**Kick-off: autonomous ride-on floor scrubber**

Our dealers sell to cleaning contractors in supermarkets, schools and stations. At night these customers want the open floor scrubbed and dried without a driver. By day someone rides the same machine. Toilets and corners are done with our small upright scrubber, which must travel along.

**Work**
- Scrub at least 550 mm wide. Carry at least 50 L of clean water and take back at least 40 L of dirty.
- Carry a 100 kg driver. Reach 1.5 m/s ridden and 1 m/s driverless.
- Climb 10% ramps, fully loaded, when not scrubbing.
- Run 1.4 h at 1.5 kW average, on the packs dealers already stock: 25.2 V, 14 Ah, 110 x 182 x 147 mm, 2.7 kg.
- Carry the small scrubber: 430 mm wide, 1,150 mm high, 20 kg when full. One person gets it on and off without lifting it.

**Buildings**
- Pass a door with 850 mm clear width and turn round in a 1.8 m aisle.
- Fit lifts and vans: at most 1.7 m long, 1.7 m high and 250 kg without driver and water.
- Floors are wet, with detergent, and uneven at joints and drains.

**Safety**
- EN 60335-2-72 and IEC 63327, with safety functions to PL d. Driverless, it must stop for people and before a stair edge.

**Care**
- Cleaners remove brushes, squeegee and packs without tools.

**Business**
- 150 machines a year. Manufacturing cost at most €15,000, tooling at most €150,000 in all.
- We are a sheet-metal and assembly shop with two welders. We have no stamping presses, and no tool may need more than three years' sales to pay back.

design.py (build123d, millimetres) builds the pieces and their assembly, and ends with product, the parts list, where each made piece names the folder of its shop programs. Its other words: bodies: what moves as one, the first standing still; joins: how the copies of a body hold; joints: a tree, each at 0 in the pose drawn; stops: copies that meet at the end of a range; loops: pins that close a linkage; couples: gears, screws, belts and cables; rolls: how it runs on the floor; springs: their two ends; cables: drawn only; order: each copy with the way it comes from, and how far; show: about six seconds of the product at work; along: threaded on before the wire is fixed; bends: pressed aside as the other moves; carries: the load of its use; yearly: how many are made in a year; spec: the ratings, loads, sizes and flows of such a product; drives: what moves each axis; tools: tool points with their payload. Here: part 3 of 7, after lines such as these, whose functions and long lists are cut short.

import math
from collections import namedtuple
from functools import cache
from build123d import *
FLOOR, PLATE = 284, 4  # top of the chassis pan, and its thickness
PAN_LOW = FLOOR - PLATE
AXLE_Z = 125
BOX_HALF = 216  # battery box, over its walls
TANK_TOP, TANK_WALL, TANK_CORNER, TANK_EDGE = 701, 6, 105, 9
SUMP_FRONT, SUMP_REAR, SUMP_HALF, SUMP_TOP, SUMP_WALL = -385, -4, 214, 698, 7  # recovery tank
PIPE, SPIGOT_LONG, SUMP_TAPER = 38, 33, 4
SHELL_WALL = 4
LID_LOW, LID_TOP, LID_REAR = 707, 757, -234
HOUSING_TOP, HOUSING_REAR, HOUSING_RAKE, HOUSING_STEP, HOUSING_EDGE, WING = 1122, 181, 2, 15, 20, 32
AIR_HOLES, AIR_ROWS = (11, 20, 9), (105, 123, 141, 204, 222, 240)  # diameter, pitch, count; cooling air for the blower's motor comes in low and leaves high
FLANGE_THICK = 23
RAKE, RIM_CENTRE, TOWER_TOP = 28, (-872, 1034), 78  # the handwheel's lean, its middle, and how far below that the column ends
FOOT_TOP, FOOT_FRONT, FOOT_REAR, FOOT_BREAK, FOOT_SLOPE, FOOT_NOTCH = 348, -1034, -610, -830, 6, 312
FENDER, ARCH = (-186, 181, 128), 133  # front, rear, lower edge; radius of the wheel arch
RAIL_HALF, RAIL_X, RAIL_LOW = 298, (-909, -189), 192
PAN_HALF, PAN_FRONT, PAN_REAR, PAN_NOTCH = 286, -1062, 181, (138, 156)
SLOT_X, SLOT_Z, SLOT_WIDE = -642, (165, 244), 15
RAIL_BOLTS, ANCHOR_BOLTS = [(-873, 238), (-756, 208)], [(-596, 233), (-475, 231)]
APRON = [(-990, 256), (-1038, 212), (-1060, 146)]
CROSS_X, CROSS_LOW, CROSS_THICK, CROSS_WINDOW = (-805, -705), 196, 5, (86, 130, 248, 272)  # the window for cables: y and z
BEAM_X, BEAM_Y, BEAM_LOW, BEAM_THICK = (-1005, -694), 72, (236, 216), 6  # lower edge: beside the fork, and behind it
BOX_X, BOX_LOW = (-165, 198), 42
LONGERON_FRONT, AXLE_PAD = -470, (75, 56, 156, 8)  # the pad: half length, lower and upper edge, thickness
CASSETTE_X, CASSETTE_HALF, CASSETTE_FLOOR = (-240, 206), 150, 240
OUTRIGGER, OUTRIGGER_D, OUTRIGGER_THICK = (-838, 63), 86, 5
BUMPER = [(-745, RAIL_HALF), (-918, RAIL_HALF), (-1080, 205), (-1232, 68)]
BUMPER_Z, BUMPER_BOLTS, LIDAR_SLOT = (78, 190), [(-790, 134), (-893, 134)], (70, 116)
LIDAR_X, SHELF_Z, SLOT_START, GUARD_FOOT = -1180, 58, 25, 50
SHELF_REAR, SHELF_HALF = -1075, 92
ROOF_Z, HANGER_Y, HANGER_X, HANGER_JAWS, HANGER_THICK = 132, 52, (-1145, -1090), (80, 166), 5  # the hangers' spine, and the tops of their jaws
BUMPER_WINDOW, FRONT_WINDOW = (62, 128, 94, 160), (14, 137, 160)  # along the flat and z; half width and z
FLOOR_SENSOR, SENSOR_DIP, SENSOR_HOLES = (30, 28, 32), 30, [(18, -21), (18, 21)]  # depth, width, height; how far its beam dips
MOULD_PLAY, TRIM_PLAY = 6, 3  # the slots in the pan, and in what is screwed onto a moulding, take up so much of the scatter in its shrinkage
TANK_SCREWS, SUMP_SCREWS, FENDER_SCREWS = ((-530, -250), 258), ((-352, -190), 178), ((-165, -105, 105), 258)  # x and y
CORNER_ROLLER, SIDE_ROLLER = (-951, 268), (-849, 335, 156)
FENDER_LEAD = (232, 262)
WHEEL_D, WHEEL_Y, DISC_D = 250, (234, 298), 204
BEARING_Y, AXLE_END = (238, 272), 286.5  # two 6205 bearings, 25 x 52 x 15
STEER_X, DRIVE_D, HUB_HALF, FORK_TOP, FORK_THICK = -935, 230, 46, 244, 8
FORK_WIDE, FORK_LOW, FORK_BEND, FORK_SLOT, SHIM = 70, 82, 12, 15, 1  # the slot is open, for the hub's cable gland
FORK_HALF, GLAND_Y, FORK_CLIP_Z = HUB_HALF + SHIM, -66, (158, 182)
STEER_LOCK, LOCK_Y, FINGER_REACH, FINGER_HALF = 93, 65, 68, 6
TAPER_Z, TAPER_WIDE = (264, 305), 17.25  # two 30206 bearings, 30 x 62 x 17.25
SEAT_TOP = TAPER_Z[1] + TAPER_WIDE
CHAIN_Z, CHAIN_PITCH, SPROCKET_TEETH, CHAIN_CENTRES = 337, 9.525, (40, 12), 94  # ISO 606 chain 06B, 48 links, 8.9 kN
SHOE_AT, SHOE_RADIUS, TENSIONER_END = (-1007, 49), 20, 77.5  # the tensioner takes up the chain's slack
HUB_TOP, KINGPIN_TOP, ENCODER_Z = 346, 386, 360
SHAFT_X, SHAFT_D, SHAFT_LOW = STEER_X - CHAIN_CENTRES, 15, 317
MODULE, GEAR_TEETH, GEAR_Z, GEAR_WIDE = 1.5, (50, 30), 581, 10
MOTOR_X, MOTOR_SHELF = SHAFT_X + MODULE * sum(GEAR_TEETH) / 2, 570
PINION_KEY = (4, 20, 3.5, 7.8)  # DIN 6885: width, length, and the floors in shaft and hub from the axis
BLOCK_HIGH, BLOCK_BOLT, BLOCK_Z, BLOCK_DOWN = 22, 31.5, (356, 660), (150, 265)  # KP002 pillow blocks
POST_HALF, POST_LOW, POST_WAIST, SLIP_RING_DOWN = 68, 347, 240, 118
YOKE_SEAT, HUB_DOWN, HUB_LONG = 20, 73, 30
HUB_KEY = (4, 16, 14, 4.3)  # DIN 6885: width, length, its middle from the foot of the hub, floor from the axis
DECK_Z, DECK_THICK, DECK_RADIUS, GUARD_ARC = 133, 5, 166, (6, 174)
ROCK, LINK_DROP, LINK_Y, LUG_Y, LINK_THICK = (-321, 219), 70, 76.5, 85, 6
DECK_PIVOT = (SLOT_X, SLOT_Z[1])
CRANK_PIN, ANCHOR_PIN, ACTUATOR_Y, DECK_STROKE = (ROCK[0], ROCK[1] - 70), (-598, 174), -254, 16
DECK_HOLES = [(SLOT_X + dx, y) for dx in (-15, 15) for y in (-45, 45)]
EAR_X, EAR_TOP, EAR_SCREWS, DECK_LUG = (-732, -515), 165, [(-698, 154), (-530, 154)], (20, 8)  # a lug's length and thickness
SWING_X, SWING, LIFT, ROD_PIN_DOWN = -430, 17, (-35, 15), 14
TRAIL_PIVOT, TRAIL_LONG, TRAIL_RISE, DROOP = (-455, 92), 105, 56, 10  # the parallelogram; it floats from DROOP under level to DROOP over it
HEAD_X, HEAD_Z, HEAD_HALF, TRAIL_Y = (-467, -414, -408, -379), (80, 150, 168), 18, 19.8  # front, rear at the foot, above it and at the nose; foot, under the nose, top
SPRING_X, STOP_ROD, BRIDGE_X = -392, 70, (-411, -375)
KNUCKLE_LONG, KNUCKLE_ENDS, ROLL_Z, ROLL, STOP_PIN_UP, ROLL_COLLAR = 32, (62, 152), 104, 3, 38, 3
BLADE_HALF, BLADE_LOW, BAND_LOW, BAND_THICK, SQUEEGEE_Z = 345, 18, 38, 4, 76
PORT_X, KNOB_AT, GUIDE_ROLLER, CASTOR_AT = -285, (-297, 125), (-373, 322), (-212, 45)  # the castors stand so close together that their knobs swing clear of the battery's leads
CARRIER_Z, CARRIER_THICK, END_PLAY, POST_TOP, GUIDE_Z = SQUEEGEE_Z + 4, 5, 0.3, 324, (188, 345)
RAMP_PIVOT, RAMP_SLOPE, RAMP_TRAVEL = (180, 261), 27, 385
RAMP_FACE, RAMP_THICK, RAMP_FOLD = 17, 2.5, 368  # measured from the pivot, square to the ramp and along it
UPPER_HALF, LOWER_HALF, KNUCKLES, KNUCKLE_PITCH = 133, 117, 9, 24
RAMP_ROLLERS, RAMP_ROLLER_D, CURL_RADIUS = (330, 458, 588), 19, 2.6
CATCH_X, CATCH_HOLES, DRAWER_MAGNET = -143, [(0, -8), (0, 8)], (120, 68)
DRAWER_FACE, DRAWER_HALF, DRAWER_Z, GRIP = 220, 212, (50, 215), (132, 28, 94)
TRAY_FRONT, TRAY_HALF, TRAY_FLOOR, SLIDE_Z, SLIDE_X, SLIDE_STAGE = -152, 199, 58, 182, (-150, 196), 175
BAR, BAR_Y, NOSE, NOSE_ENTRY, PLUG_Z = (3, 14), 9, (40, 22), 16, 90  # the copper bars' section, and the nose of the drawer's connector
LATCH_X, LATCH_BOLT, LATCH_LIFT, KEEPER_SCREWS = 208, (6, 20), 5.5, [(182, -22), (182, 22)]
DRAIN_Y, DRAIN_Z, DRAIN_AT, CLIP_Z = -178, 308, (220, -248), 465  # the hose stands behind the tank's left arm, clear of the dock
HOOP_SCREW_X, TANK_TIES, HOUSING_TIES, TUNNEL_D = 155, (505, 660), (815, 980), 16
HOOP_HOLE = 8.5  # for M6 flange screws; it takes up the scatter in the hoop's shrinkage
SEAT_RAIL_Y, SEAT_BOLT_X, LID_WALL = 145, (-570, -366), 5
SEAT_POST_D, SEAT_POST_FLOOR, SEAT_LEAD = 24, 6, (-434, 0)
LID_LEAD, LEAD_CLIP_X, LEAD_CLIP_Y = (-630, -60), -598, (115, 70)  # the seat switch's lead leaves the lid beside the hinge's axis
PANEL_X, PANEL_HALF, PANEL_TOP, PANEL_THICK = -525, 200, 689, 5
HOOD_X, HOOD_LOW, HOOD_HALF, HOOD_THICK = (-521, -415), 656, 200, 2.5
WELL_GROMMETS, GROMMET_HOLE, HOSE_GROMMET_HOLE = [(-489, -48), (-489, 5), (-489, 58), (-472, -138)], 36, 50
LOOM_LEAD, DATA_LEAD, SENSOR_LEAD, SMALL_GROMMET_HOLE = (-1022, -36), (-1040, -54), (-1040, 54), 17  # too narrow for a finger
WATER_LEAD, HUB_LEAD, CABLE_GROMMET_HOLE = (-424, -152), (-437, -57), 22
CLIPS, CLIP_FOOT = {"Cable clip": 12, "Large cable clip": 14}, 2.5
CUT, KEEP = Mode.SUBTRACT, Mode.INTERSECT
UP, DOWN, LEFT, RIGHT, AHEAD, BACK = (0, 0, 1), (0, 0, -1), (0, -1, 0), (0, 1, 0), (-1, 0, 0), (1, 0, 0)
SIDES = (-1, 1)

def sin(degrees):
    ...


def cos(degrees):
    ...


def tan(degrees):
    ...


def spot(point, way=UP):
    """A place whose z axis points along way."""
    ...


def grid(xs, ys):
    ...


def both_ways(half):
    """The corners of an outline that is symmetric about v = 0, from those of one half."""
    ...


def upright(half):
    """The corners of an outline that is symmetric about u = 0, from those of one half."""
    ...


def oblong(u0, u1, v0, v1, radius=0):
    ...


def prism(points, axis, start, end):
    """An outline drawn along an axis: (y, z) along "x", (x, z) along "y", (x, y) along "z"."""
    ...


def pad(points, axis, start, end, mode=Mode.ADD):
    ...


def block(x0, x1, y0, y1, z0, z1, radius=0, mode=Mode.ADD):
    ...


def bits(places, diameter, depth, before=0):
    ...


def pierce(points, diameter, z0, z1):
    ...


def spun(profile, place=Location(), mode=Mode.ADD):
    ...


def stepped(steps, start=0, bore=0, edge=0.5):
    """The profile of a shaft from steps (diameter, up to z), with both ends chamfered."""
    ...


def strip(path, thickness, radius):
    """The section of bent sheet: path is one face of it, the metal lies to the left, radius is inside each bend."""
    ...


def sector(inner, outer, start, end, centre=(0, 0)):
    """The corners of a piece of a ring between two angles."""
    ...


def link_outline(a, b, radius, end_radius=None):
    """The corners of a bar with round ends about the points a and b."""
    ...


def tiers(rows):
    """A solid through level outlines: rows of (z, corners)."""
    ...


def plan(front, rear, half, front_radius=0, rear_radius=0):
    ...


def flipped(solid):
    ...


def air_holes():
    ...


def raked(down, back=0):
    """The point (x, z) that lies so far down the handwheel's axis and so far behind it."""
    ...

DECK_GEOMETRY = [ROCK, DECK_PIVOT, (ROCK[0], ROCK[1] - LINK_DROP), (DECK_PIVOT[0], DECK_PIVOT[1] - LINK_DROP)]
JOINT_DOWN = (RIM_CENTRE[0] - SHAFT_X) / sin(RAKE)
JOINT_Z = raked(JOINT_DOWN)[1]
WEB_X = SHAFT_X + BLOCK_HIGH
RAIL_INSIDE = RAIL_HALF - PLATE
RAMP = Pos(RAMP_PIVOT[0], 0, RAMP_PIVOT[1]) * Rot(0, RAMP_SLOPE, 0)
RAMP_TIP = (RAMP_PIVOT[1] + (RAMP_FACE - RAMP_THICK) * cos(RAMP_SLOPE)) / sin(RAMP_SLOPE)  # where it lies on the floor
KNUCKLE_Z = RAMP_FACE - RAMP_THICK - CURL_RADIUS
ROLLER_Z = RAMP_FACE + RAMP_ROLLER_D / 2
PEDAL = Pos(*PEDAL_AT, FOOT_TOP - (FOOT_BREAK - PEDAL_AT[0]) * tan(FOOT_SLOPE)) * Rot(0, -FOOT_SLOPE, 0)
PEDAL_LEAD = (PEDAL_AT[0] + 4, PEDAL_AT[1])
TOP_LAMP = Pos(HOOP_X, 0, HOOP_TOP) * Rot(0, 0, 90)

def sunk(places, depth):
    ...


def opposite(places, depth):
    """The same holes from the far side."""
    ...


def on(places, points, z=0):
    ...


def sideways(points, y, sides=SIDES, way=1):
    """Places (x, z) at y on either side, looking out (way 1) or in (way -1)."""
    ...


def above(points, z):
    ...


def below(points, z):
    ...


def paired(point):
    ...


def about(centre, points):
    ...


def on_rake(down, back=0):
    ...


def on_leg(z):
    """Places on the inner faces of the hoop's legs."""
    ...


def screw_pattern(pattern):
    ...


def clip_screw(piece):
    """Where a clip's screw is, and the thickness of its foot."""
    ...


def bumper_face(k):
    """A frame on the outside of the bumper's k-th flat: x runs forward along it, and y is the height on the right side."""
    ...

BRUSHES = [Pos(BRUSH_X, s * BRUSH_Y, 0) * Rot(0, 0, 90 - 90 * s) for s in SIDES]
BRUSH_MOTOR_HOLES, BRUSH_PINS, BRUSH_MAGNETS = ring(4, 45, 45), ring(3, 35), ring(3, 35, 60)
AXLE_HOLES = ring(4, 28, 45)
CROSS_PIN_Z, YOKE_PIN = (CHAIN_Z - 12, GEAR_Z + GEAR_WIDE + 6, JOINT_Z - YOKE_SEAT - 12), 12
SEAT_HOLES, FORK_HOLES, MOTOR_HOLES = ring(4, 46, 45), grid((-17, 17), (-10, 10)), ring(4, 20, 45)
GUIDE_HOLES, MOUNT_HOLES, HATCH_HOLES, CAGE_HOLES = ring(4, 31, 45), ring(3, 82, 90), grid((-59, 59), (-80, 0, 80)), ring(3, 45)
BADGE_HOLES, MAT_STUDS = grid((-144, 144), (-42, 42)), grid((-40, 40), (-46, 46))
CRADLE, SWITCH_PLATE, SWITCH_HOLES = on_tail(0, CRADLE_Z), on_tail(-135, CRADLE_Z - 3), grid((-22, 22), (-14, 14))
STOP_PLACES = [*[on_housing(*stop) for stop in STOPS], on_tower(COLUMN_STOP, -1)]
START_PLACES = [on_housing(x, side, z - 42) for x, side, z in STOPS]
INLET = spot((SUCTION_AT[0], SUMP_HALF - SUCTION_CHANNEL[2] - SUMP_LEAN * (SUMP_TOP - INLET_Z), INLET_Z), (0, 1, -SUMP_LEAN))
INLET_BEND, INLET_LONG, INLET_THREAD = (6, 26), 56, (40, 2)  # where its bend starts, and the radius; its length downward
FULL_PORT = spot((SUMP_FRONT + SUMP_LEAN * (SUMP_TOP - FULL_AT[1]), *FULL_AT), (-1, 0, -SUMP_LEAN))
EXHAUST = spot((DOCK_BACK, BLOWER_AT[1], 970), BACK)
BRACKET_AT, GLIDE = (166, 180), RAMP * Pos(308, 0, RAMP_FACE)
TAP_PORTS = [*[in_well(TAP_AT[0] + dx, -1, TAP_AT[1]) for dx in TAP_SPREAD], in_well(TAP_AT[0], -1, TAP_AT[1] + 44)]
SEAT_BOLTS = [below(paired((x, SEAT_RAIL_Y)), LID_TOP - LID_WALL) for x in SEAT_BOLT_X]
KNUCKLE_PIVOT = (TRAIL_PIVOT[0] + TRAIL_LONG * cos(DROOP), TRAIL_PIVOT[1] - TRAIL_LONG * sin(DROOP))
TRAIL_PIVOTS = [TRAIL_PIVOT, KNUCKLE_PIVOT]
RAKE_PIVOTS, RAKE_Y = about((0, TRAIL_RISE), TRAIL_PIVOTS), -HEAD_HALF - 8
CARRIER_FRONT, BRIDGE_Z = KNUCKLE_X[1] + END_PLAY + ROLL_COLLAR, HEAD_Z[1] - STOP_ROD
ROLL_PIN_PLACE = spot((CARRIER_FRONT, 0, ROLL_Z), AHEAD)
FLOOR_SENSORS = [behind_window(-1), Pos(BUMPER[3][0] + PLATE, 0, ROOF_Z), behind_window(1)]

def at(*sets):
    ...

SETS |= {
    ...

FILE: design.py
    "knob nuts": ("Stainless weld nut M6", below(paired(KNOB_AT), SQUEEGEE_Z)),
    "ramp roller nuts": ("Lock nut M5", opposite(at("ramp roller screws"), 8 + RAMP_THICK)),
    "outrigger nuts": ("Lock nut M8", sideways([OUTRIGGER], RAIL_INSIDE)),
    "side roller nut": ("Lock nut M10", above([SIDE_ROLLER[:2]], SIDE_ROLLER[2] + PLATE)),
    "bridge nuts": ("Lock nut M8", below(DECK_HOLES, DECK_Z)),
}
INSERTS = {4: (7, 11), 6: (9, 15), 8: (11, 17)}  # thread: diameter of the seat, length

# ---------------------------------------------------------------- holes
# How each is made: "cut" with the blank, in the "mould", or afterwards by "drill", "countersink", "ream" or "tap".

Holes = namedtuple("Holes", "places d depth made", defaults=["drill"])
CLEAR = {3: 3.4, 4: 4.5, 5: 5.5, 6: 6.6, 8: 9, 10: 11}
PITCH = {3: 0.5, 4: 0.7, 5: 0.8, 6: 1, 8: 1.25, 10: 1.5, 12: 1.75}
COUNTERSINK = 13.44  # ISO 10642 M6
PILOT, THROUGH_SHELL, THROUGH_TANK = 2.7, SHELL_WALL + 3, TANK_WALL + 3


def clear(places, thread, depth, made="cut"):
    return Holes(places, CLEAR[thread], depth, made)


def tapped(places, thread, depth):
    return Holes(places, thread, depth, "tap")


def snug(places, shank, depth):
    """Holes for pins and shoulder screws."""
    return Holes(places, shank + 0.1, depth)


def seats(places, thread):
    """Blind seats for inserts: a domed pin in the mould forms each, and the wall closes round it as a boss."""
    return Holes(places, INSERTS[thread][0], INSERTS[thread][1], "mould")


def local(places, frame):
    return [frame.inverse() * place for place in places]


def right(places):
    return [place for place in places if place.position.Y > 0]


def left(places):
    return [place for place in places if place.position.Y < 0]


def fender_holes(side):
    sign = 1 if side is right else -1
    return [seats(side(at("fender inserts")), 6), Holes(side(at("sonars", "blanks")), 24, THROUGH_SHELL), Holes([spot((FENDER[0], sign * FENDER_LEAD[0], FENDER_LEAD[1]), AHEAD)], 10, THROUGH_SHELL)]


def band_holes(name, skip):
    return sunk(at(name), skip)


SKIRT_HOLES = local(right(at("skirt screws")), BRUSHES[1])
HOLES = {
    "Chassis pan": [
        clear(at("steering seat screws"), 8, PLATE), clear(at("column screws"), 6, PLATE), clear(at("panel screws"), 5, PLATE),
        clear(at("rail bolts", "anchor bolts"), 10, PLATE), Holes(at("cable grommet"), CABLE_GROMMET_HOLE, PLATE, "cut"), Holes(at("grommets"), GROMMET_HOLE, PLATE, "cut"),
        Holes(above([(STEER_X, 0)], FLOOR), 76.5, PLATE, "cut"), Holes(above([(SWING_X, 0)], FLOOR), 48.4, PLATE, "cut"), Holes(at("hose grommet"), HOSE_GROMMET_HOLE, PLATE, "cut"),
        Holes(at("small grommets"), SMALL_GROMMET_HOLE, PLATE, "cut"), Holes(above(about((CATCH_X, 0), CATCH_HOLES), FLOOR), 8, PLATE, "cut"), Holes(sideways([ROCK], RAIL_HALF), 12, PLATE, "ream"),
        clear(opposite(at("pan nuts"), PLATE), 6, PLATE, "drill"), snug(at("corner roller nuts"), 10, PLATE), tapped(sunk(at("pump screws"), 4) + at("hose bracket"), 4, PLATE),
        tapped(sunk(at("pan clip screws"), CLIP_FOOT) + sunk(at("strainer screws"), 2.5), 4, PLATE)],
    "Ramp cassette": [tapped(sunk(at("catch screws"), 0.8), 3, 3)],
    "Apron": [Holes([spot(((x0 + x1) / 2, s * (y0 + y1) / 2, 225), (y1 - y0, s * (x0 - x1), 0)) for (x0, y0), (x1, y1) in [APRON[:2]] for s in SIDES], 12, PLATE, "cut")],
    "Axle pad": [tapped(on(sideways([(0, AXLE_Z)], AXLE_PAD[3], (1,)), AXLE_HOLES), 8, AXLE_PAD[3])],
    "Anchor cheek": [snug(sideways([ANCHOR_PIN], 5, (1,)), 10, 5)],
    "Battery box": [clear(sunk(at("axle screws"), 8), 8, PLATE), clear(at("outer slide screws"), 4, PLATE), tapped(sunk(at("solution drain screws"), 4) + sunk(at("drain clip screws"), clip_screw("Drain clip")[1]), 4, PLATE),
                    tapped(sunk(at("keeper screws"), PLATE), 5, PLATE)],
    "Latch keeper": [clear(at("keeper screws"), 5, PLATE)],
    "Box front": [clear(at("drawer magnet screws"), 4, PLATE), tapped(sunk(at("drawer connector screws"), 4) + sunk(at("battery clip screws"), CLIP_FOOT) + sunk(at("fuse holder screws"), 3), 4, PLATE)],
    "Link bracket": [snug(sideways(DECK_GEOMETRY[2:3], 5, (1,)), 8, 5)],
    "Post web": [clear(sunk(at("block screws"), 6), 6, PLATE, "drill"), clear(at("encoder screw"), 4, PLATE), tapped(sunk(at("junction screws"), 3), 4, PLATE), clear(at("slip ring screws"), 4, PLATE, "drill"),
                 clear(sunk(at("column top screws"), SHELL_WALL), 5, PLATE, "drill"), Holes([on_rake(TOWER_TOP + SHELL_WALL)], 30, PLATE)],
    "Motor shelf": [clear(at("steering motor screws"), 5, PLATE), Holes(above([(MOTOR_X, 0)], MOTOR_SHELF + PLATE), 26.2, PLATE, "cut")],
    "Post side": [clear(sideways([(SHOE_AT[0], CHAIN_Z)], PLATE, (1,)), 10, PLATE)],

    "Upper ramp panel": [Holes(sideways([(0, 0)], UPPER_HALF), 8.3, RAMP_THICK, "cut"), Holes(local([GLIDE], RAMP), 10, RAMP_THICK, "ream")],
    "Lower ramp panel": [snug(sideways([(s, ROLLER_Z) for s in RAMP_ROLLERS], LOWER_HALF), 5, RAMP_THICK)],
    "Hose bracket": [clear([Pos(0, 0, 2)], 4, 2), Holes([spot((22, 0, -24), BACK)], 11, 2, "cut")],
    "Battery tray": [clear(at("inner slide screws", "contact rail screws", "latch screws"), 4, 2)],
    "Stub axle": [clear(above(AXLE_HOLES, 8), 8, 8, "drill")],
    "Left fender": fender_holes(left),
    "Right fender": fender_holes(right),
    "Steering housing": [tapped(above(SEAT_HOLES, PAN_LOW), 8, 8)],
    "Fork": [clear(local(at("fork screws"), Pos(STEER_X, 0, 0)), 8, FORK_THICK, "drill"), Holes([Pos(0, 0, FORK_TOP)], 30.25, FORK_THICK),
             tapped(local(sunk(at("fork clip screws"), CLIP_FOOT), Pos(STEER_X, 0, 0)), 4, FORK_THICK)],
    "Fork shim": [clear(sideways(FORK_HOLES, SHIM, (1,)), 8, SHIM)],
    "Steering shaft": [Holes([spot((-SHAFT_D / 2, 0, z), AHEAD) for z in CROSS_PIN_Z], 5, SHAFT_D + 1)],
    "Handwheel shaft": [Holes([spot((-SHAFT_D / 2, 0, YOKE_PIN), AHEAD)], 5, SHAFT_D + 1)],
    "Steering gear": [Holes([spot((-15, 0, GEAR_WIDE + 6), AHEAD)], 5, 31)],
    "Steering pinion": [tapped([spot((13, 0, GEAR_WIDE + 6), BACK)], 5, 9)],
    "Outrigger plate": [clear(sideways(RAIL_BOLTS, OUTRIGGER_THICK, (1,)), 10, OUTRIGGER_THICK), clear(sideways(BUMPER_BOLTS, OUTRIGGER_THICK, (1,)), 8, OUTRIGGER_THICK),
                        snug(sideways([OUTRIGGER], OUTRIGGER_THICK, (1,)), 8, OUTRIGGER_THICK)],
    "Bumper": [clear(sideways(BUMPER_BOLTS, RAIL_HALF), 8, PLATE)],
    "Lidar shelf": [clear(at("lidar screws"), 4, PLATE)],
    "Lidar roof": [tapped(on(FLOOR_SENSORS[1:2], SENSOR_HOLES), 4, PLATE)],
    "Sensor bracket": [tapped(above(SENSOR_HOLES, 0), 4, PLATE)],
    "Roller bracket": [clear(at("right bumper bolts"), 8, PLATE), snug(below([SIDE_ROLLER[:2]], SIDE_ROLLER[2]), 10, PLATE)],
    "Deck plate": [clear(at("brush motor screws"), 8, DECK_THICK), Holes(at("brush motors"), 50.3, DECK_THICK, "cut"), Holes(at("nozzles"), 10, DECK_THICK, "ream"),
                   clear(sunk(at("bridge screws"), 5), 8, DECK_THICK)],
    "Deck guard": [tapped(sunk(SKIRT_HOLES, 4.5), 4, DECK_THICK + 0.2)],
    "Deck skirt": [clear(sunk(SKIRT_HOLES, 1.5), 4, 3.2, "drill")],
    "Skirt strap": [],
    "Deck bridge": [clear(at("bridge screws"), 8, 5), snug(at("bridge lug nuts"), 8, 5)],
    "Deck ear": [clear(sideways(EAR_SCREWS, PLATE, (1,)), 6, PLATE), snug(sideways([DECK_PIVOT], PLATE, (1,)), 8, PLATE)],
    "Deck lug": [tapped(sideways([(0, EAR_SCREWS[0][1])], DECK_LUG[1], (1,)), 6, DECK_LUG[1])],
    "Brush hub": [Holes(below(BRUSH_PINS, 0), 7.97, 18, "ream")],
    "Lift arm": [Holes(sideways([ROCK], LINK_THICK, (1,)), 20.3, LINK_THICK, "cut"), Holes(sideways([DECK_PIVOT], LINK_THICK, (1,)), 12, LINK_THICK, "ream")],
    "Lift crank": [Holes(sideways([ROCK], LINK_THICK, (1,)), 20.3, LINK_THICK, "cut")],
    "Lower link": [Holes(sideways(DECK_GEOMETRY[2:], LINK_THICK, (1,)), 12, LINK_THICK, "ream")],
    "Actuator anchor": [clear(sideways(ANCHOR_BOLTS, RAIL_INSIDE, (-1,)), 10, OUTRIGGER_THICK), snug(sideways([ANCHOR_PIN], RAIL_INSIDE, (-1,)), 10, OUTRIGGER_THICK)],
    "Squeegee guide": [clear(above(GUIDE_HOLES, GUIDE_Z[1]), 6, GUIDE_Z[1] - FLOOR, "drill")],
    "Squeegee post": [Holes([spot((-12, 0, POST_TOP - ROD_PIN_DOWN), AHEAD)], 6, 25)],
    "Swing head": [Holes(above([(SWING_X, 0)], HEAD_Z[2]), 23, HEAD_Z[2] - HEAD_Z[0], "ream"), tapped(sideways([TRAIL_PIVOT, RAKE_PIVOTS[0]], HEAD_HALF, (-1,)), 8, 2 * HEAD_HALF),
                   tapped(above([(SPRING_X, 0)], HEAD_Z[2]), 10, HEAD_Z[2] - HEAD_Z[1])],
    "Trailing arm": [Holes(sideways(TRAIL_PIVOTS, LINK_THICK, (1,)), 12, LINK_THICK, "ream")],
    "Knuckle": [Holes([spot((KNUCKLE_LONG / 2, 0, ROLL_Z), BACK)], 23, KNUCKLE_LONG, "ream"), Holes([spot((KNUCKLE_LONG / 2, 0, ROLL_Z + STOP_PIN_UP), BACK)], 7.97, KNUCKLE_LONG, "ream"),
                tapped(sideways([(0, KNUCKLE_PIVOT[1]), (0, RAKE_PIVOTS[1][1])], HEAD_HALF, (-1,)), 8, 2 * HEAD_HALF)],
    "Squeegee carrier": [Holes([ROLL_PIN_PLACE], 16.25, CARRIER_THICK), Holes([spot((CARRIER_FRONT, 0, ROLL_Z + STOP_PIN_UP), AHEAD)], round(8 + 2 * STOP_PIN_UP * tan(ROLL)), CARRIER_THICK)],
    "Squeegee top": [Holes(above([(PORT_X, 0)], CARRIER_Z), 38.3, 4, "cut"), clear(above(paired(KNOB_AT), CARRIER_Z), 6, 4), clear(at("guide roller nuts", "castor weld nuts"), 8, 4)],
    "Rear band": [tapped(band_holes("rear blade screws", 5.5), 4, BAND_THICK + 0.2)],
    "Front band": [tapped(band_holes("front blade screws", 4.5), 4, BAND_THICK + 0.2)],
    "Rear blade": [clear(band_holes("rear blade screws", 1.5), 4, 4.2, "drill")],
    "Front blade": [clear(band_holes("front blade screws", 1.5), 4, 3.2, "drill")],
    "Rear blade strap": [clear(at("rear blade screws"), 4, 1.7, "drill")],
    "Front blade strap": [clear(at("front blade screws"), 4, 1.7, "drill")],
    "Column": [seats(at("column inserts"), 6), clear(at("column top screws"), 5, THROUGH_SHELL, "drill"), Holes([on_rake(TOWER_TOP)], 30, THROUGH_SHELL),
               Holes(sunk(at("nose screws"), SHELL_WALL - FLANGE_THICK), 11.5, THROUGH_SHELL), clear(opposite(at("nose screws"), SHELL_WALL), 6, THROUGH_SHELL, "drill"),
               Holes([STOP_PLACES[2], *at("key switch")], 22.3, THROUGH_SHELL), Holes(at("sounder"), 26, THROUGH_SHELL), seats(at("sounder inserts"), 4)],
    "Nose": [seats(at("nose inserts"), 6), seats(at("bezel inserts"), 4)],
    "Footboard": [Holes(at("footboard washers"), 10.2, FOOT_NOTCH - FLOOR), Holes([PEDAL], 34, THROUGH_SHELL), Holes(on(at("mats"), MAT_STUDS), 6, THROUGH_SHELL), seats(at("pedal inserts"), 4),
                  Holes(below(paired(CORNER_ROLLER), FLOOR), 22, THROUGH_SHELL + 6), Holes(opposite(at("long pillars", "short pillars"), 0), 38, THROUGH_SHELL), Holes(below([PEDAL_LEAD], FLOOR), 25, THROUGH_SHELL)],
    "Electrical panel": [tapped(sunk(at("panel screws"), PLATE), 5, PANEL_THICK), tapped(sunk(at("unit screws"), 3) + sunk(at("hood screws"), HOOD_THICK), 4, PANEL_THICK), Holes(sunk(at("standoffs"), -3), 4.15, PANEL_THICK, "ream")],
    "Splash hood": [clear(at("hood screws"), 4, HOOD_THICK)],
    "Solution tank": [seats(at("tank inserts"), 6), seats(at("tank floor inserts"), 8), seats(at("badge inserts", "seat clip inserts"), 4), Holes(below(screw_pattern(FENDER_SCREWS), FLOOR), 26, 2, "mould"),
                      Holes(opposite(at("tank tie screws"), TANK_WALL), HOOP_HOLE, THROUGH_TANK), Holes(at("filler"), 44, THROUGH_TANK), Holes(TAP_PORTS, 26, THROUGH_TANK)],
    "Recovery tank": [seats(at("recovery inserts"), 6), seats(at("recovery floor inserts"), 8), seats(at("aft clip inserts"), 4), Holes([INLET], INLET_THREAD[0], THROUGH_TANK), Holes([FULL_PORT], 26, THROUGH_TANK),
                      Holes([spot((SUMP_REAR + SPIGOT_LONG, DRAIN_Y, DRAIN_Z), BACK)], 30, SPIGOT_LONG + 22), Holes(sunk(at("hatch screws", "cage screws"), 3), PILOT, THROUGH_TANK)],
    "Rear housing": [seats(at("housing inserts"), 6), Holes(at("housing bumpers", "can stud"), 8, THROUGH_SHELL), Holes(STOP_PLACES[:2], 22.3, THROUGH_SHELL),
                     Holes([*START_PLACES, SWITCH_PLATE], 12, THROUGH_SHELL), Holes(at("tail lamps"), 8, THROUGH_SHELL),
                     seats(at("trim inserts"), 4), Holes(air_holes(), AIR_HOLES[0], THROUGH_SHELL),
                     Holes(sunk([p for z in HOUSING_TIES for p in on_leg(z)], -WING), TUNNEL_D, THROUGH_SHELL), Holes(opposite([p for z in HOUSING_TIES for p in on_leg(z)], 0), HOOP_HOLE, THROUGH_SHELL),
                     Holes(opposite(on_leg(950)[1:], 0), 10, THROUGH_SHELL),
                     Holes(at("tube grommet"), SMALL_GROMMET_HOLE, THROUGH_SHELL), Holes([EXHAUST], 44, THROUGH_SHELL)],
    "Housing tie": [clear(local(right(at("tie screws", "hold-down screws")), at("ties")[1]), 6, LID_LOW - TANK_TOP, "countersink")],
    "Detergent can": [Holes(at("can cap"), 32, 6)],
    "Hoop": [seats(at("hoop inserts"), 6), Holes(on_leg(950)[1:] + [TOP_LAMP], 10, THROUGH_SHELL), seats(at("top lamp inserts"), 4)],
    "Seat lid": [seats(at("lid inserts"), 6), Holes(at("lid bumpers"), 8, 8), Holes(sunk(sum(SEAT_BOLTS, []), LID_LOW - LID_TOP + LID_WALL), SEAT_POST_D + 1, 8), clear(opposite(sum(SEAT_BOLTS, []), LID_WALL), 8, 8, "drill"),
                 Holes(above([SEAT_LEAD], LID_TOP), 10, 8), Holes(below([LID_LEAD], LID_LOW), 16, 8)],
    "Switch plate": [Holes([Pos(0, 0, 1.5)], 21, 1.5, "cut")],
}


def make_holes(piece):
    add([tool for holes in HOLES[piece] if holes.made != "mould" for tool in bits(holes.places, holes.d, holes.depth, 2)], mode=CUT)
    for place in [place for holes in HOLES[piece] if holes.made == "countersink" for place in holes.places]:
        spun([(0, 0), (COUNTERSINK / 2, 0), (0, -COUNTERSINK / 2)], place, CUT)


def end_thread(place, thread, depth):
    """A blind tapped hole, with the room that the tap needs under it."""
    core, deep = (thread - PITCH[thread]) / 2, depth + 3 * PITCH[thread]
    spun([(0, 0), (thread / 2, 0), (thread / 2, -depth), (core, -depth), (core, -deep), (0, -deep - core * tan(31))], place, CUT)


# ---------------------------------------------------------------- chassis: laser-cut and bent steel, MIG welded, powder coated

def shrink_slots(points, width, start, end, travel=TRIM_PLAY, axis="z"):
    """Slots for a moulding's screws; they point to the middle of the pattern, as it shrinks."""
    middle = sum((Vector(*p) for p in points), Vector()) / len(points)
    for point in map(Vector, points):
        play = (point - middle).normalized() * (travel / 2)
        pad(link_outline(point - play, point + play, width / 2), axis, start, end, CUT)


def make_chassis_pan():
    x0, x1 = RAIL_X
    with BuildPart() as part:
        pad(strip([(-RAIL_INSIDE, 140), (-RAIL_INSIDE, PAN_LOW), (RAIL_INSIDE, PAN_LOW), (RAIL_INSIDE, 140)], PLATE, PLATE), "x", x0, x1)
        tab = [(SLOT_X - 34, RAIL_LOW, 10), (SLOT_X, 128, 17), (SLOT_X + 34, RAIL_LOW, 10)]
        pad([(x0, 300), (x0, RAIL_LOW), *tab, (x1, RAIL_LOW), (x1, 300)], "y", -310, 310, KEEP)
        pad(both_ways([(PAN_FRONT, APRON[2][1]), (-1040, 214), (-968, PAN_HALF, 20), (x0, PAN_HALF)]), "z", PAN_LOW, FLOOR)
        pad(both_ways([(x1, PAN_HALF), (PAN_REAR, PAN_HALF, 10), (PAN_REAR, PAN_NOTCH[1], 3), (*PAN_NOTCH, 6)]), "z", PAN_LOW, FLOOR)
        pad(link_outline((SLOT_X + 1, SLOT_Z[0]), (SLOT_X + 1, SLOT_Z[1] + 2), SLOT_WIDE / 2), "y", -310, 310, CUT)
        for pattern in (TANK_SCREWS, SUMP_SCREWS):
            shrink_slots(screw_pattern(pattern), CLEAR[8], PAN_LOW - 1, FLOOR + 1, MOULD_PLAY)
        for s in SIDES:
            shrink_slots(grid(FENDER_SCREWS[0], (s * FENDER_SCREWS[1],)), CLEAR[6], PAN_LOW - 1, FLOOR + 1, MOULD_PLAY)
        make_holes("Chassis pan")
    return part.part


def make_apron():
    with BuildPart() as part:
        pad(strip([*APRON, *[(x, -y) for x, y in APRON[::-1]]], PLATE, 12), "z", RAIL_LOW + 2, PAN_LOW)
        make_holes("Apron")
    return part.part


def make_steering_beam():  # carries the steering head and the post back to both cross members
    (front, rear), (shallow, deep) = BEAM_X, BEAM_LOW
    with BuildPart() as part:
        pad([(front, PAN_LOW), (front, PAN_LOW - 12, 3), (STEER_X - 5, shallow, 40), (CROSS_X[0] - 60, shallow, 30), (CROSS_X[0] - 22, deep, 30), (rear, deep, 4), (rear, PAN_LOW)], "y", 0, BEAM_THICK)
    return part.part


def make_cross_member():  # its ends are welded to the rails, above the outrigger plates
    end, free, (y0, y1, z0, z1) = RAIL_INSIDE - 0.3, RAIL_INSIDE - OUTRIGGER_THICK - 2, CROSS_WINDOW
    with BuildPart() as part:
        pad(upright([(y1 + 10, CROSS_LOW, 60), (free, 244, 8), (free, 263), (end, 263), (end, PAN_LOW - 5), (end - 5, PAN_LOW)]), "x", 0, CROSS_THICK)
        for s in SIDES:
            pad(oblong(*sorted((s * (BEAM_Y - 0.15), s * (BEAM_Y + BEAM_THICK + 0.15))), BEAM_LOW[1], FLOOR), "x", -1, CROSS_THICK + 1, CUT)
            pad(oblong(*sorted((s * y0, s * y1)), z0, z1, 8), "x", -1, CROSS_THICK + 1, CUT)
    return part.part


def make_link_bracket():
    x, z = DECK_GEOMETRY[2]
    with BuildPart() as part:
        pad([(x - 75, PAN_LOW), (x - 55, z + 40, 30), (x - 8, z - 14, 12), (x + 14, z - 14, 12), (x + 14, z + 18, 12), (x - 16, z + 46, 12), (x - 16, PAN_LOW)], "y", 0, 5)
        make_holes("Link bracket")
    return part.part


def make_ramp_cassette():
    x, z = RAMP_PIVOT
    with BuildPart() as part:
        pad(strip([(CASSETTE_HALF, PAN_LOW), (CASSETTE_HALF, CASSETTE_FLOOR), (-CASSETTE_HALF, CASSETTE_FLOOR), (-CASSETTE_HALF, PAN_LOW)], 3, 3), "x", *CASSETTE_X)
        pad(oblong(x - RAMP_TRAVEL - 15, x + 15, z - 6.3, z + 6.3, 1), "y", -160, 160, CUT)
        make_holes("Ramp cassette")
    return part.part


def make_battery_box():
    half = BOX_HALF - PLATE
    with BuildPart() as part:
        pad(strip([(half, PAN_LOW), (half, BOX_LOW + PLATE), (-half, BOX_LOW + PLATE), (-half, PAN_LOW)], PLATE, PLATE), "x", *BOX_X)
        pad([(155, 290), (155, 234, 8), (210, 234), (210, 290)], "y", -220, 220, CUT)
        make_holes("Battery box")
    return part.part


def make_axle_pad():  # stiffens the box's wall, and takes the threads of the stub axle's screws
    half, low, top, thick = AXLE_PAD
    with BuildPart() as part:
        pad(oblong(-half, half, low, top, 12), "y", 0, thick)
        make_holes("Axle pad")
    return part.part


def make_longeron():  # carries the box's wall on between the rails
    with BuildPart() as part:
        pad([(LONGERON_FRONT, PAN_LOW), (LONGERON_FRONT, 262, 6), (-350, 236, 40), (-245, 236, 30), (-190, 200, 20), (BOX_X[0], 200), (BOX_X[0], PAN_LOW)], "y", 0, PLATE)
    return part.part


def make_anchor_cheek():  # the inner side of the actuator's clevis
    x, z = ANCHOR_PIN
    with BuildPart() as part:
        pad([(x + 12, PAN_LOW), (x + 12, z - 13, 10), (x - 12, z - 13, 10), (x - 82, PAN_LOW)], "y", 0, 5)
        make_holes("Anchor cheek")
    return part.part


def nose_outline(play, z=0):
    """The nose of the drawer's connector, seen along it."""
    u, v = NOSE[0] / 2 + play, NOSE[1] / 2 + play
    return oblong(-u, u, z - v, z + v, 4 + play)


def make_box_front():
    with BuildPart() as part:
        pad(upright([(BOX_HALF - PLATE, BOX_LOW + PLATE, 5), (BOX_HALF - PLATE, CASSETTE_FLOOR - 3)]), "x", BOX_X[0], BOX_X[0] + PLATE)
        pad(nose_outline(0.5, PLUG_Z), "x", BOX_X[0] - 1, BOX_X[0] + PLATE + 1, CUT)
        make_holes("Box front")
    return part.part


def make_dock_sill():  # a low roof, as steep as the ramp on both sides, so that the scrubber's wheels roll over it; its rear end lies just under the ramp's plane
    foot, rear, drop = 120, 166, 1
    rise = ((rear - foot) * tan(RAMP_SLOPE) - drop) / 2
    with BuildPart() as part:
        pad(strip([(106, FLOOR), (foot, FLOOR), (foot + rise / tan(RAMP_SLOPE), FLOOR + rise), (rear, FLOOR - drop)], 3, 3), "y", -CASSETTE_HALF + 4, CASSETTE_HALF - 4)
    return part.part


def make_post_web():
    tab = TOWER_TOP + SHELL_WALL + PLATE
    knee = (WEB_X, JOINT_Z - BLOCK_HIGH * tan(RAKE / 2))
    with BuildPart() as part:
        pad(strip([raked(tab, -24), raked(tab, BLOCK_HIGH), knee, (WEB_X, POST_LOW)], PLATE, PLATE), "y", -POST_HALF, POST_HALF)
        add([prism(oblong(-60, 60, *sorted((s * 41, s * 80))), "z", 0, 200).moved(on_rake(POST_WAIST)) for s in SIDES], mode=CUT)
        pad(oblong(-40, 40, GEAR_Z - 3, GEAR_Z + GEAR_WIDE + 16, 4), "x", WEB_X - 1, WEB_X + PLATE + 1, CUT)
        for opening in (oblong(-56, -26, 470, 520, 8), oblong(26, 56, 680, 708, 8)):
            pad(opening, "x", WEB_X - 1, WEB_X + PLATE + 1, CUT)
        make_holes("Post web")
    return part.part


def make_post_rib():  # stiffens the slanted head of the web
    back, top, foot = BLOCK_HIGH + PLATE, SLIP_RING_DOWN - 10, POST_WAIST + 78
    with BuildPart() as part:
        pad([raked(top, back), (*raked(top, back + 8), 3), (*raked(POST_WAIST, back + 30), 40), (*raked(foot, back + 10), 4), raked(foot, back)], "y", 0, PLATE)
    return part.part


def make_post_side():
    with BuildPart() as part:
        pad([(-1046, FLOOR), (STEER_X, FLOOR), (STEER_X, 585, 10), (-985, 640, 20), (-985, 735, 40), raked(POST_WAIST + 4, 34) + (4,), raked(POST_WAIST + 4, 12) + (4,), (WEB_X - 10, 735, 40), (WEB_X - 10, 420, 30), (-1046, 370, 20)], "y", 0, PLATE)
        pad(oblong(-990, -955, 400, 540, 12), "y", -1, PLATE + 1, CUT)
        make_holes("Post side")
    return part.part


def make_motor_shelf():
    with BuildPart() as part:
        block(WEB_X + PLATE, STEER_X, -POST_HALF, POST_HALF, MOTOR_SHELF, MOTOR_SHELF + PLATE)
        make_holes("Motor shelf")
    return part.part


def make_outrigger_plate():
    x, z = OUTRIGGER
    with BuildPart() as part:
        pad([(-905, 262, 8), (-905, 84, 6), (x - 24, 80, 6), (x - 20, z - 20, 18), (x + 20, z - 20, 18), (x + 44, 82, 30), (-738, RAIL_LOW, 20), (-738, 262, 8)], "y", 0, OUTRIGGER_THICK)
        make_holes("Outrigger plate")
    return part.part


def make_bumper():
    (low, top), (half, sill, lintel) = BUMPER_Z, FRONT_WINDOW
    def through(k, corners):
        cut = prism(corners, "z", -9, 2).moved(bumper_face(k))
        add([cut, flipped(cut)], mode=CUT)
    with BuildPart() as part:
        pad(strip([*BUMPER, *[(x, -y) for x, y in BUMPER[::-1]]], PLATE, 8), "z", low, top)
        through(0, [(-5, top + 10), (-5, low), (48, low)])
        through(1, [(22, top + 5), (22, top - 12, 4), (58, top - 12, 4), (58, top + 5)])
        through(1, oblong(*BUMPER_WINDOW, 10))
        through(2, [(SLOT_START, 40), (215, 40), (215, LIDAR_SLOT[1]), (SLOT_START, LIDAR_SLOT[1], 6)])
        block(-1240, -1222, -70, 70, 40, LIDAR_SLOT[1], mode=CUT)
        pad(oblong(-half, half, sill, lintel, 4), "x", -1240, -1222, CUT)
        make_holes("Bumper")
    return part.part


def guard_section():
    """Seen from above; the shelf fills it."""
    (x0, y0), (x1, y1) = BUMPER[2:]
    corner = x1 + (SHELF_HALF - y1) * (x0 - x1) / (y0 - y1)
    return strip(both_ways([(SHELF_REAR, SHELF_HALF), (corner, SHELF_HALF), BUMPER[3]]), PLATE, 8)


def make_lidar_guard():
    with BuildPart() as part:
        pad(guard_section(), "z", GUARD_FOOT, LIDAR_SLOT[0])
    return part.part


def make_lidar_shelf():
    section = guard_section()
    with BuildPart() as part:
        pad(section[len(section) // 2:], "z", SHELF_Z - PLATE, SHELF_Z)
        make_holes("Lidar shelf")
    return part.part


def make_lidar_roof():  # welded all along the bumper's nose, which it braces; the hangers stand in its slots
    inner = strip([*BUMPER, *[(x, -y) for x, y in BUMPER[::-1]]], PLATE, 8)[2 * len(BUMPER):]
    with BuildPart() as part:
        pad(inner, "z", ROOF_Z - PLATE, ROOF_Z)
        block(HANGER_X[1], -700, -310, 310, 0, 200, mode=CUT)
        for s in SIDES:
            block(HANGER_X[0], HANGER_X[1] + 1, *sorted((s * (HANGER_Y - 0.15), s * (HANGER_Y + HANGER_THICK + 0.15))), 0, 200, mode=CUT)
        make_holes("Lidar roof")
    return part.part


def make_shelf_hanger():  # a C round the scan plane, with its spine in the lidar's blind sector; 1.6 kN on the shelf's tip stress the pair to 80 MPa
    (spine, back), (jaw, top), tip = HANGER_X, HANGER_JAWS, BUMPER[3][0] + PLATE
    with BuildPart() as part:
        pad([(tip, SHELF_Z), (SHELF_REAR - 2, SHELF_Z), (back, jaw + 10, 10), (back, top, 20), (tip, top), (tip, ROOF_Z), (spine, ROOF_Z), (spine, jaw, 10), (LIDAR_X, jaw, 20), (tip, LIDAR_SLOT[0])], "y", 0, HANGER_THICK)
    return part.part


def make_sensor_bracket():
    with BuildPart() as part:
        pad(plan(0, FLOOR_SENSOR[0] + 4, SENSOR_HOLES[1][1] + 8, 0, 5), "z", -PLATE, 0)
        make_holes("Sensor bracket")
    return part.part


def make_roller_bracket():
    x, y, z = SIDE_ROLLER
    with BuildPart() as part:
        pad(strip([(RAIL_HALF + PLATE, 116), (RAIL_HALF + PLATE, z), (y + 18, z)], PLATE, PLATE), "x", -907, -776)
        pad([(-907, 280), (-776, 280), (-776, RAIL_HALF + 18), (x + 22, y + 18, 10), (x - 22, y + 18, 10), (-907, RAIL_HALF + 18)], "z", 100, 170, KEEP)
        make_holes("Roller bracket")
    return part.part


# ---------------------------------------------------------------- ramp and battery drawer

def knuckles(way, which):
    """Curled tabs on the fold pin; way is 1 if the panel lies before the pin, -1 if behind."""
    r0, r1, gap = CURL_RADIUS, CURL_RADIUS + RAMP_THICK, 0.4
    for k in which:
        y = (k - KNUCKLES / 2) * KNUCKLE_PITCH
        pad(sector(r0, r1, 90, 90 - way * 265, (RAMP_FOLD, KNUCKLE_Z)), "y", y + gap, y + KNUCKLE_PITCH - gap)
        block(*sorted((RAMP_FOLD, RAMP_FOLD - way * 7)), y + gap, y + KNUCKLE_PITCH - gap, RAMP_FACE - RAMP_THICK, RAMP_FACE)


def make_upper_ramp_panel():
    inner, under, heel, end = UPPER_HALF - RAMP_THICK, RAMP_FACE - RAMP_THICK, RAMP_PIVOT[1] - CASSETTE_FLOOR - 0.1, 312
    toe = (heel * sin(RAMP_SLOPE), -heel * cos(RAMP_SLOPE))
    with BuildPart() as part:
        pad(strip([(-inner, -25), (-inner, under), (inner, under), (inner, -25)], RAMP_THICK, RAMP_THICK), "x", -32, end)
        # The lug lies on the cassette's floor at either end of its swing.
        lug = [(-17, 20), (-17, 8, 2), (-32, 0, 4), (-32, -heel, 2), (0, -heel), ("arc", heel * sin(RAMP_SLOPE / 2), -heel * cos(RAMP_SLOPE / 2)), toe]
        pad([*lug, (toe[0] + (2 - toe[1]) / tan(RAMP_SLOPE), 2, 20), (end, 2, 4), (end, 20)], "y", -140, 140, KEEP)
        block(end, RAMP_FOLD - 6, -UPPER_HALF + 7, UPPER_HALF - 7, under, RAMP_FACE)
        knuckles(1, range(0, KNUCKLES, 2))
        make_holes("Upper ramp panel")
    return part.part


def make_lower_ramp_panel():
    inner, top, crest, first = LOWER_HALF - RAMP_THICK, ROLLER_Z + 8, ROLLER_Z + 12, RAMP_ROLLERS[0] - 10
    with BuildPart() as part:
        pad(strip([(inner, crest), (inner, RAMP_FACE), (-inner, RAMP_FACE), (-inner, crest)], RAMP_THICK, RAMP_THICK), "x", first, RAMP_TIP)
        # The flanges reach back over the upper panel, where their rollers stop the fold; they are deepest where they leave the web.
        ridge = [(RAMP_FOLD + 75, top, 60), (RAMP_FOLD + 25, crest, 60), (RAMP_FOLD - 5, crest, 60)]
        pad([(RAMP_FOLD + 6, 10), (RAMP_TIP, 10), (RAMP_TIP, top, 6), *ridge, (first, top, 5), (first, RAMP_FACE + 3, 5), (RAMP_FOLD + 6, RAMP_FACE + 3)], "y", -140, 140, KEEP)
        knuckles(-1, range(1, KNUCKLES, 2))
        make_holes("Lower ramp panel")
    return part.part


RAMP_ROLLER = stepped([(RAMP_ROLLER_D, 7.6)], bore=6.2, edge=1)
ROD_HALF = CASSETTE_HALF + 7.4
RAMP_ROD = stepped([(8, -ROD_HALF - 0.75), (6, -ROD_HALF), (8, ROD_HALF), (6, ROD_HALF + 0.75), (8, ROD_HALF + 3)], -ROD_HALF - 3)
SLIDER, SLIDER_DEEP, SLIDER_BORE = (30, 12, 20), CASSETTE_HALF + 3 - UPPER_HALF, 7.9  # length, tongue, flange


def make_ramp_roller():
    with BuildPart() as part:
        spun(RAMP_ROLLER)
    return part.part


def make_ramp_rod():
    with BuildPart() as part:
        spun(RAMP_ROD)
    return part.part


def make_ramp_slider():
    length, tongue, flange = SLIDER
    with BuildPart() as part:
        block(-length / 2, length / 2, -flange / 2, flange / 2, 0, 4, 3)
        block(-length / 2, length / 2, -tongue / 2, tongue / 2, -SLIDER_DEEP, 0, 2)
        pierce([(0, 0)], SLIDER_BORE, -SLIDER_DEEP, 4)
    return part.part

def make_hose_bracket():
    with BuildPart() as part:
        pad(strip([(-11, 0), (20, 0), (20, -38)], 2, 2), "y", -10, 10)
        make_holes("Hose bracket")
    return part.part


def bolt_outline(play, x=LATCH_X):
    """The latch's bolt, seen from above."""
    u, v = LATCH_BOLT[0] / 2 + play, LATCH_BOLT[1] / 2 + play
    return oblong(x - u, x + u, -v, v, play)


def make_latch_keeper():
    x, y = KEEPER_SCREWS[1]
    with BuildPart() as part:
        pad(both_ways([(x - 12, y + 10, 6), (BOX_X[1], y + 10, 6), (DRAWER_FACE - 1, y - 2, 4)]), "z", BOX_LOW - PLATE, BOX_LOW)
        pad(bolt_outline(1.5, LATCH_X - 1), "z", BOX_LOW - PLATE - 1, BOX_LOW + 1, CUT)
        make_holes("Latch keeper")
    return part.part


def make_battery_tray():
    half, top = TRAY_HALF - 2, SLIDE_Z + 18
    with BuildPart() as part:
        pad(strip([(half, top), (half, TRAY_FLOOR), (-half, TRAY_FLOOR), (-half, top)], 2, 2), "x", TRAY_FRONT + 8, DRAWER_FACE - 2)
        pad(strip([(TRAY_FRONT + 8, TRAY_FLOOR), (TRAY_FRONT + 2, TRAY_FLOOR), (TRAY_FRONT + 2, TRAY_FLOOR + 18)], 2, 2), "y", 7 - half, half - 7)
        pad(bolt_outline(1), "z", TRAY_FLOOR - 3, TRAY_FLOOR + 1, CUT)
        make_holes("Battery tray")
    return part.part


def make_drawer_front():
    (z0, z1), face, lip = DRAWER_Z, DRAWER_FACE - 2, DRAWER_FACE - 19
    with BuildPart() as part:
        pad(strip([(lip, z1 - 2), (face, z1 - 2), (face, z0 + 2), (lip, z0 + 2)], 2, 2), "y", 6 - DRAWER_HALF, DRAWER_HALF - 6)
        pad(strip([(lip, DRAWER_HALF - 2), (face, DRAWER_HALF - 2), (face, 2 - DRAWER_HALF), (lip, 2 - DRAWER_HALF)], 2, 2), "z", z0 + 6, z1 - 6)
        pad(oblong(-GRIP[0] / 2 + 3, GRIP[0] / 2 - 3, GRIP[2] - GRIP[1] / 2 + 2, GRIP[2] + GRIP[1] / 2 - 2, 1), "x", face - 1, face + 3, CUT)
        block(lip - 2, LATCH_X + LATCH_BOLT[0] / 2 + 1, -LATCH_BOLT[1] / 2 - 2, LATCH_BOLT[1] / 2 + 2, z0 - 1, z0 + 3, 1, CUT)
    return part.part


# ---------------------------------------------------------------- rear wheels

STUB_AXLE = stepped([(76, 8), (32, BEARING_Y[0] - BOX_HALF), (25, AXLE_END - BOX_HALF)], edge=0.8)
WHEEL_SPACER = stepped([(32, BEARING_Y[1] - BEARING_Y[0] - 15)], bore=25.3)
DISC_FACE = [(DISC_D / 2, 0), (DISC_D / 2, 2.2), (DISC_D / 2 - 1, 3.2), (33, 5.6), (31, 6.6), (12.2, 6.6)]


def make_stub_axle():
    with BuildPart() as part:
        spun(STUB_AXLE)
        end_thread(Pos(0, 0, AXLE_END - BOX_HALF), 10, 20)
        make_holes("Stub axle")
    return part.part


def make_wheel_spacer():
    with BuildPart() as part:
        spun(WHEEL_SPACER)
    return part.part


def make_wheel_disc():
    with BuildPart() as part:
        spun([*DISC_FACE, (12, 4.1), (30, 4.1), (32, 3.1), (DISC_D / 2 - 3, 0.8), (DISC_D / 2 - 3.1, 0)])
    return part.part


# ---------------------------------------------------------------- steering, all hidden under the column

KINGPIN = stepped([(30, FORK_TOP), (48, TAPER_Z[0] - 10), (38, TAPER_Z[0]), (30, HUB_TOP - 1), (22.5, HUB_TOP + 2), (25, HUB_TOP + 11), (20, KINGPIN_TOP)], FORK_TOP - FORK_THICK, edge=0.8)
KINGPIN_KEYWAY = (8, 20, 334, 11)  # DIN 6885: width, length, height of its middle, floor from the axis
CUP_SEAT = 61.93 / 2  # presses on the cups of 62
STEERING_HOUSING = [(31.8, 255), (37.5, 255), (38, 255.5), (38, PAN_LOW - 8), (54, PAN_LOW - 8), (54, PAN_LOW), (38, PAN_LOW), (38, SEAT_TOP - 0.8), (37.2, SEAT_TOP), (31.8, SEAT_TOP), (CUP_SEAT, SEAT_TOP - 0.8),
                    (CUP_SEAT, TAPER_Z[1]), (27, TAPER_Z[1]), (27, TAPER_Z[0] + TAPER_WIDE), (CUP_SEAT, TAPER_Z[0] + TAPER_WIDE), (CUP_SEAT, 255.8)]
STEERING_SHAFT = stepped([(SHAFT_D, JOINT_Z - YOKE_SEAT)], SHAFT_LOW)
HANDWHEEL_SEAT = JOINT_DOWN - YOKE_SEAT - HUB_DOWN
HUB_TAPER, TAPER_END = 28, 12.2  # the handwheel's seat, 1:10: length and small end
HANDWHEEL_SHAFT = [(r, z) for r, z in stepped([(SHAFT_D, HANDWHEEL_SEAT), (TAPER_END, HANDWHEEL_SEAT + HUB_TAPER), (9.5, HANDWHEEL_SEAT + HUB_LONG + 2), (12, HANDWHEEL_SEAT + HUB_LONG + 14)], edge=1)
                   if (r, z) != (TAPER_END / 2, HANDWHEEL_SEAT)]
GEARS = {"Steering gear": (GEAR_TEETH[0], 30, SHAFT_D), "Steering pinion": (GEAR_TEETH[1], 26, 12)}  # teeth, hub, bore
BACKLASH = 0.12
KEYPAD_FLOOR, KEYPAD_TOP = HUB_LONG - HUB_DOWN, 16


def gland_slot(foot):
    """Open to the foot of the leg, so that the hub slides in with its cable."""
    return link_outline((0, foot - 10), (0, DRIVE_D / 2), FORK_SLOT / 2)


def make_fork():
    under = FORK_TOP - FORK_THICK
    with BuildPart() as part:
        pad(strip([(-FORK_HALF, FORK_LOW), (-FORK_HALF, under), (FORK_HALF, under), (FORK_HALF, FORK_LOW)], FORK_THICK, FORK_BEND), "x", -FORK_WIDE / 2, FORK_WIDE / 2)
        pad(gland_slot(FORK_LOW), "y", -FORK_HALF - FORK_THICK - 1, 1 - FORK_HALF, CUT)
        make_holes("Fork")
    return part.part


def make_fork_shim():  # pushed in beside the hub, from a set of 0.5, 1 and 1.5, to take up what play the bends leave
    with BuildPart() as part:
        pad(oblong(-29, 29, -24, 29, 8), "y", 0, SHIM)
        pad(link_outline((0, 0), (0, -30), FORK_SLOT / 2), "y", -1, SHIM + 1, CUT)
        make_holes("Fork shim")
    return part.part


def make_lock_finger():  # ends the steering's travel
    with BuildPart() as part:
        pad(both_ways([(24.2, 26), (35, 26, 4), (52, FINGER_HALF, 6), (FINGER_REACH, FINGER_HALF, 2)]), "z", 0, FORK_THICK)
    return part.part


def make_lock_stop():  # a gusset under the post's side, which the finger meets at full lock
    low = FORK_TOP + 2
    with BuildPart() as part:
        pad([(0, PAN_LOW), (0, low), (-16, low, 6), (-60, PAN_LOW - 8, 3), (-60, PAN_LOW)], "y", 0, FORK_THICK)
    return part.part


def key_outline(width, length, middle=0):
    return link_outline((0, middle - (length - width) / 2), (0, middle + (length - width) / 2), width / 2)


def make_kingpin():
    width, length, z, floor = KINGPIN_KEYWAY
    with BuildPart() as part:
        spun(KINGPIN)
        pad(key_outline(width, length, z), "x", floor, 20, CUT)
    return part.part


def make_steering_housing():
    with BuildPart() as part:
        spun(STEERING_HOUSING)
        make_holes("Steering housing")
    return part.part


def make_steering_shaft():
    with BuildPart() as part:
        spun(STEERING_SHAFT)
        make_holes("Steering shaft")
    return part.part


def make_handwheel_shaft():
    with BuildPart() as part:
        spun(HANDWHEEL_SHAFT)
        pad(key_outline(*HUB_KEY[:2], HANDWHEEL_SEAT + HUB_KEY[2]), "x", -SHAFT_D, -HUB_KEY[3], CUT)
        make_holes("Handwheel shaft")
    return part.part


def gear_blank(name):
    teeth, hub, bore = GEARS[name]
    return stepped([(MODULE * (teeth + 2), GEAR_WIDE), (hub, GEAR_WIDE + 12)], bore=bore + 0.04, edge=0.3)


def tooth_gaps(teeth):
    """Involute gaps of 20 degrees; a tooth points along x."""
    pitch = MODULE * teeth / 2
    base, root = pitch * cos(20), pitch - 1.25 * MODULE
    def involute(radius):
        angle = math.acos(min(base / radius, 1))
        return math.degrees(math.tan(angle) - angle)
    def flank(radius, side):
        angle = side * (90 / teeth + math.degrees(BACKLASH / 2 / pitch) + involute(radius) - involute(pitch))
        return radius * cos(angle), radius * sin(angle)
    start, tip = max(base, root + 0.01), pitch + 1.2 * MODULE
    half = [flank(root, 1), *([flank(start, 1)] if base > root else []), ("arc", *flank(pitch, 1)), flank(tip, 1)]
    gap = prism(both_ways(half), "z", 0, GEAR_WIDE)
    return [gap.rotate(Axis.Z, 360 * (k + 0.5) / teeth) for k in range(teeth)]


def spur_gear(name):
    with BuildPart() as part:
        spun(gear_blank(name))
        add(tooth_gaps(GEARS[name][0]), mode=CUT)
        make_holes(name)
    return part.part


def make_steering_gear():
    return spur_gear("Steering gear")


def make_steering_pinion():  # the key drives it; the set screw bears on the key, and holds it endwise
    width, _, _, floor = PINION_KEY
    with BuildPart() as part:
        add(spur_gear("Steering pinion"))
        block(0, floor, -width / 2, width / 2, 0, GEAR_WIDE + 12, mode=CUT)
    return part.part


def keypad_outline(inset=0):
    return both_ways([(-92 + inset, 20 - inset, 4), (-62 + inset, 24 - inset), (-58 + inset, 68 - inset, 9 - inset), (76 - inset, 104 - inset, 12 - inset)])


def keypad_case_skin():
    with BuildPart() as skin:
        add(tiers([(-20, keypad_outline(1)), (KEYPAD_TOP, keypad_outline())]))
        spun([(0, KEYPAD_FLOOR), (50, KEYPAD_FLOOR), (55, -20), (0, -20)])
    return skin.part.solid()
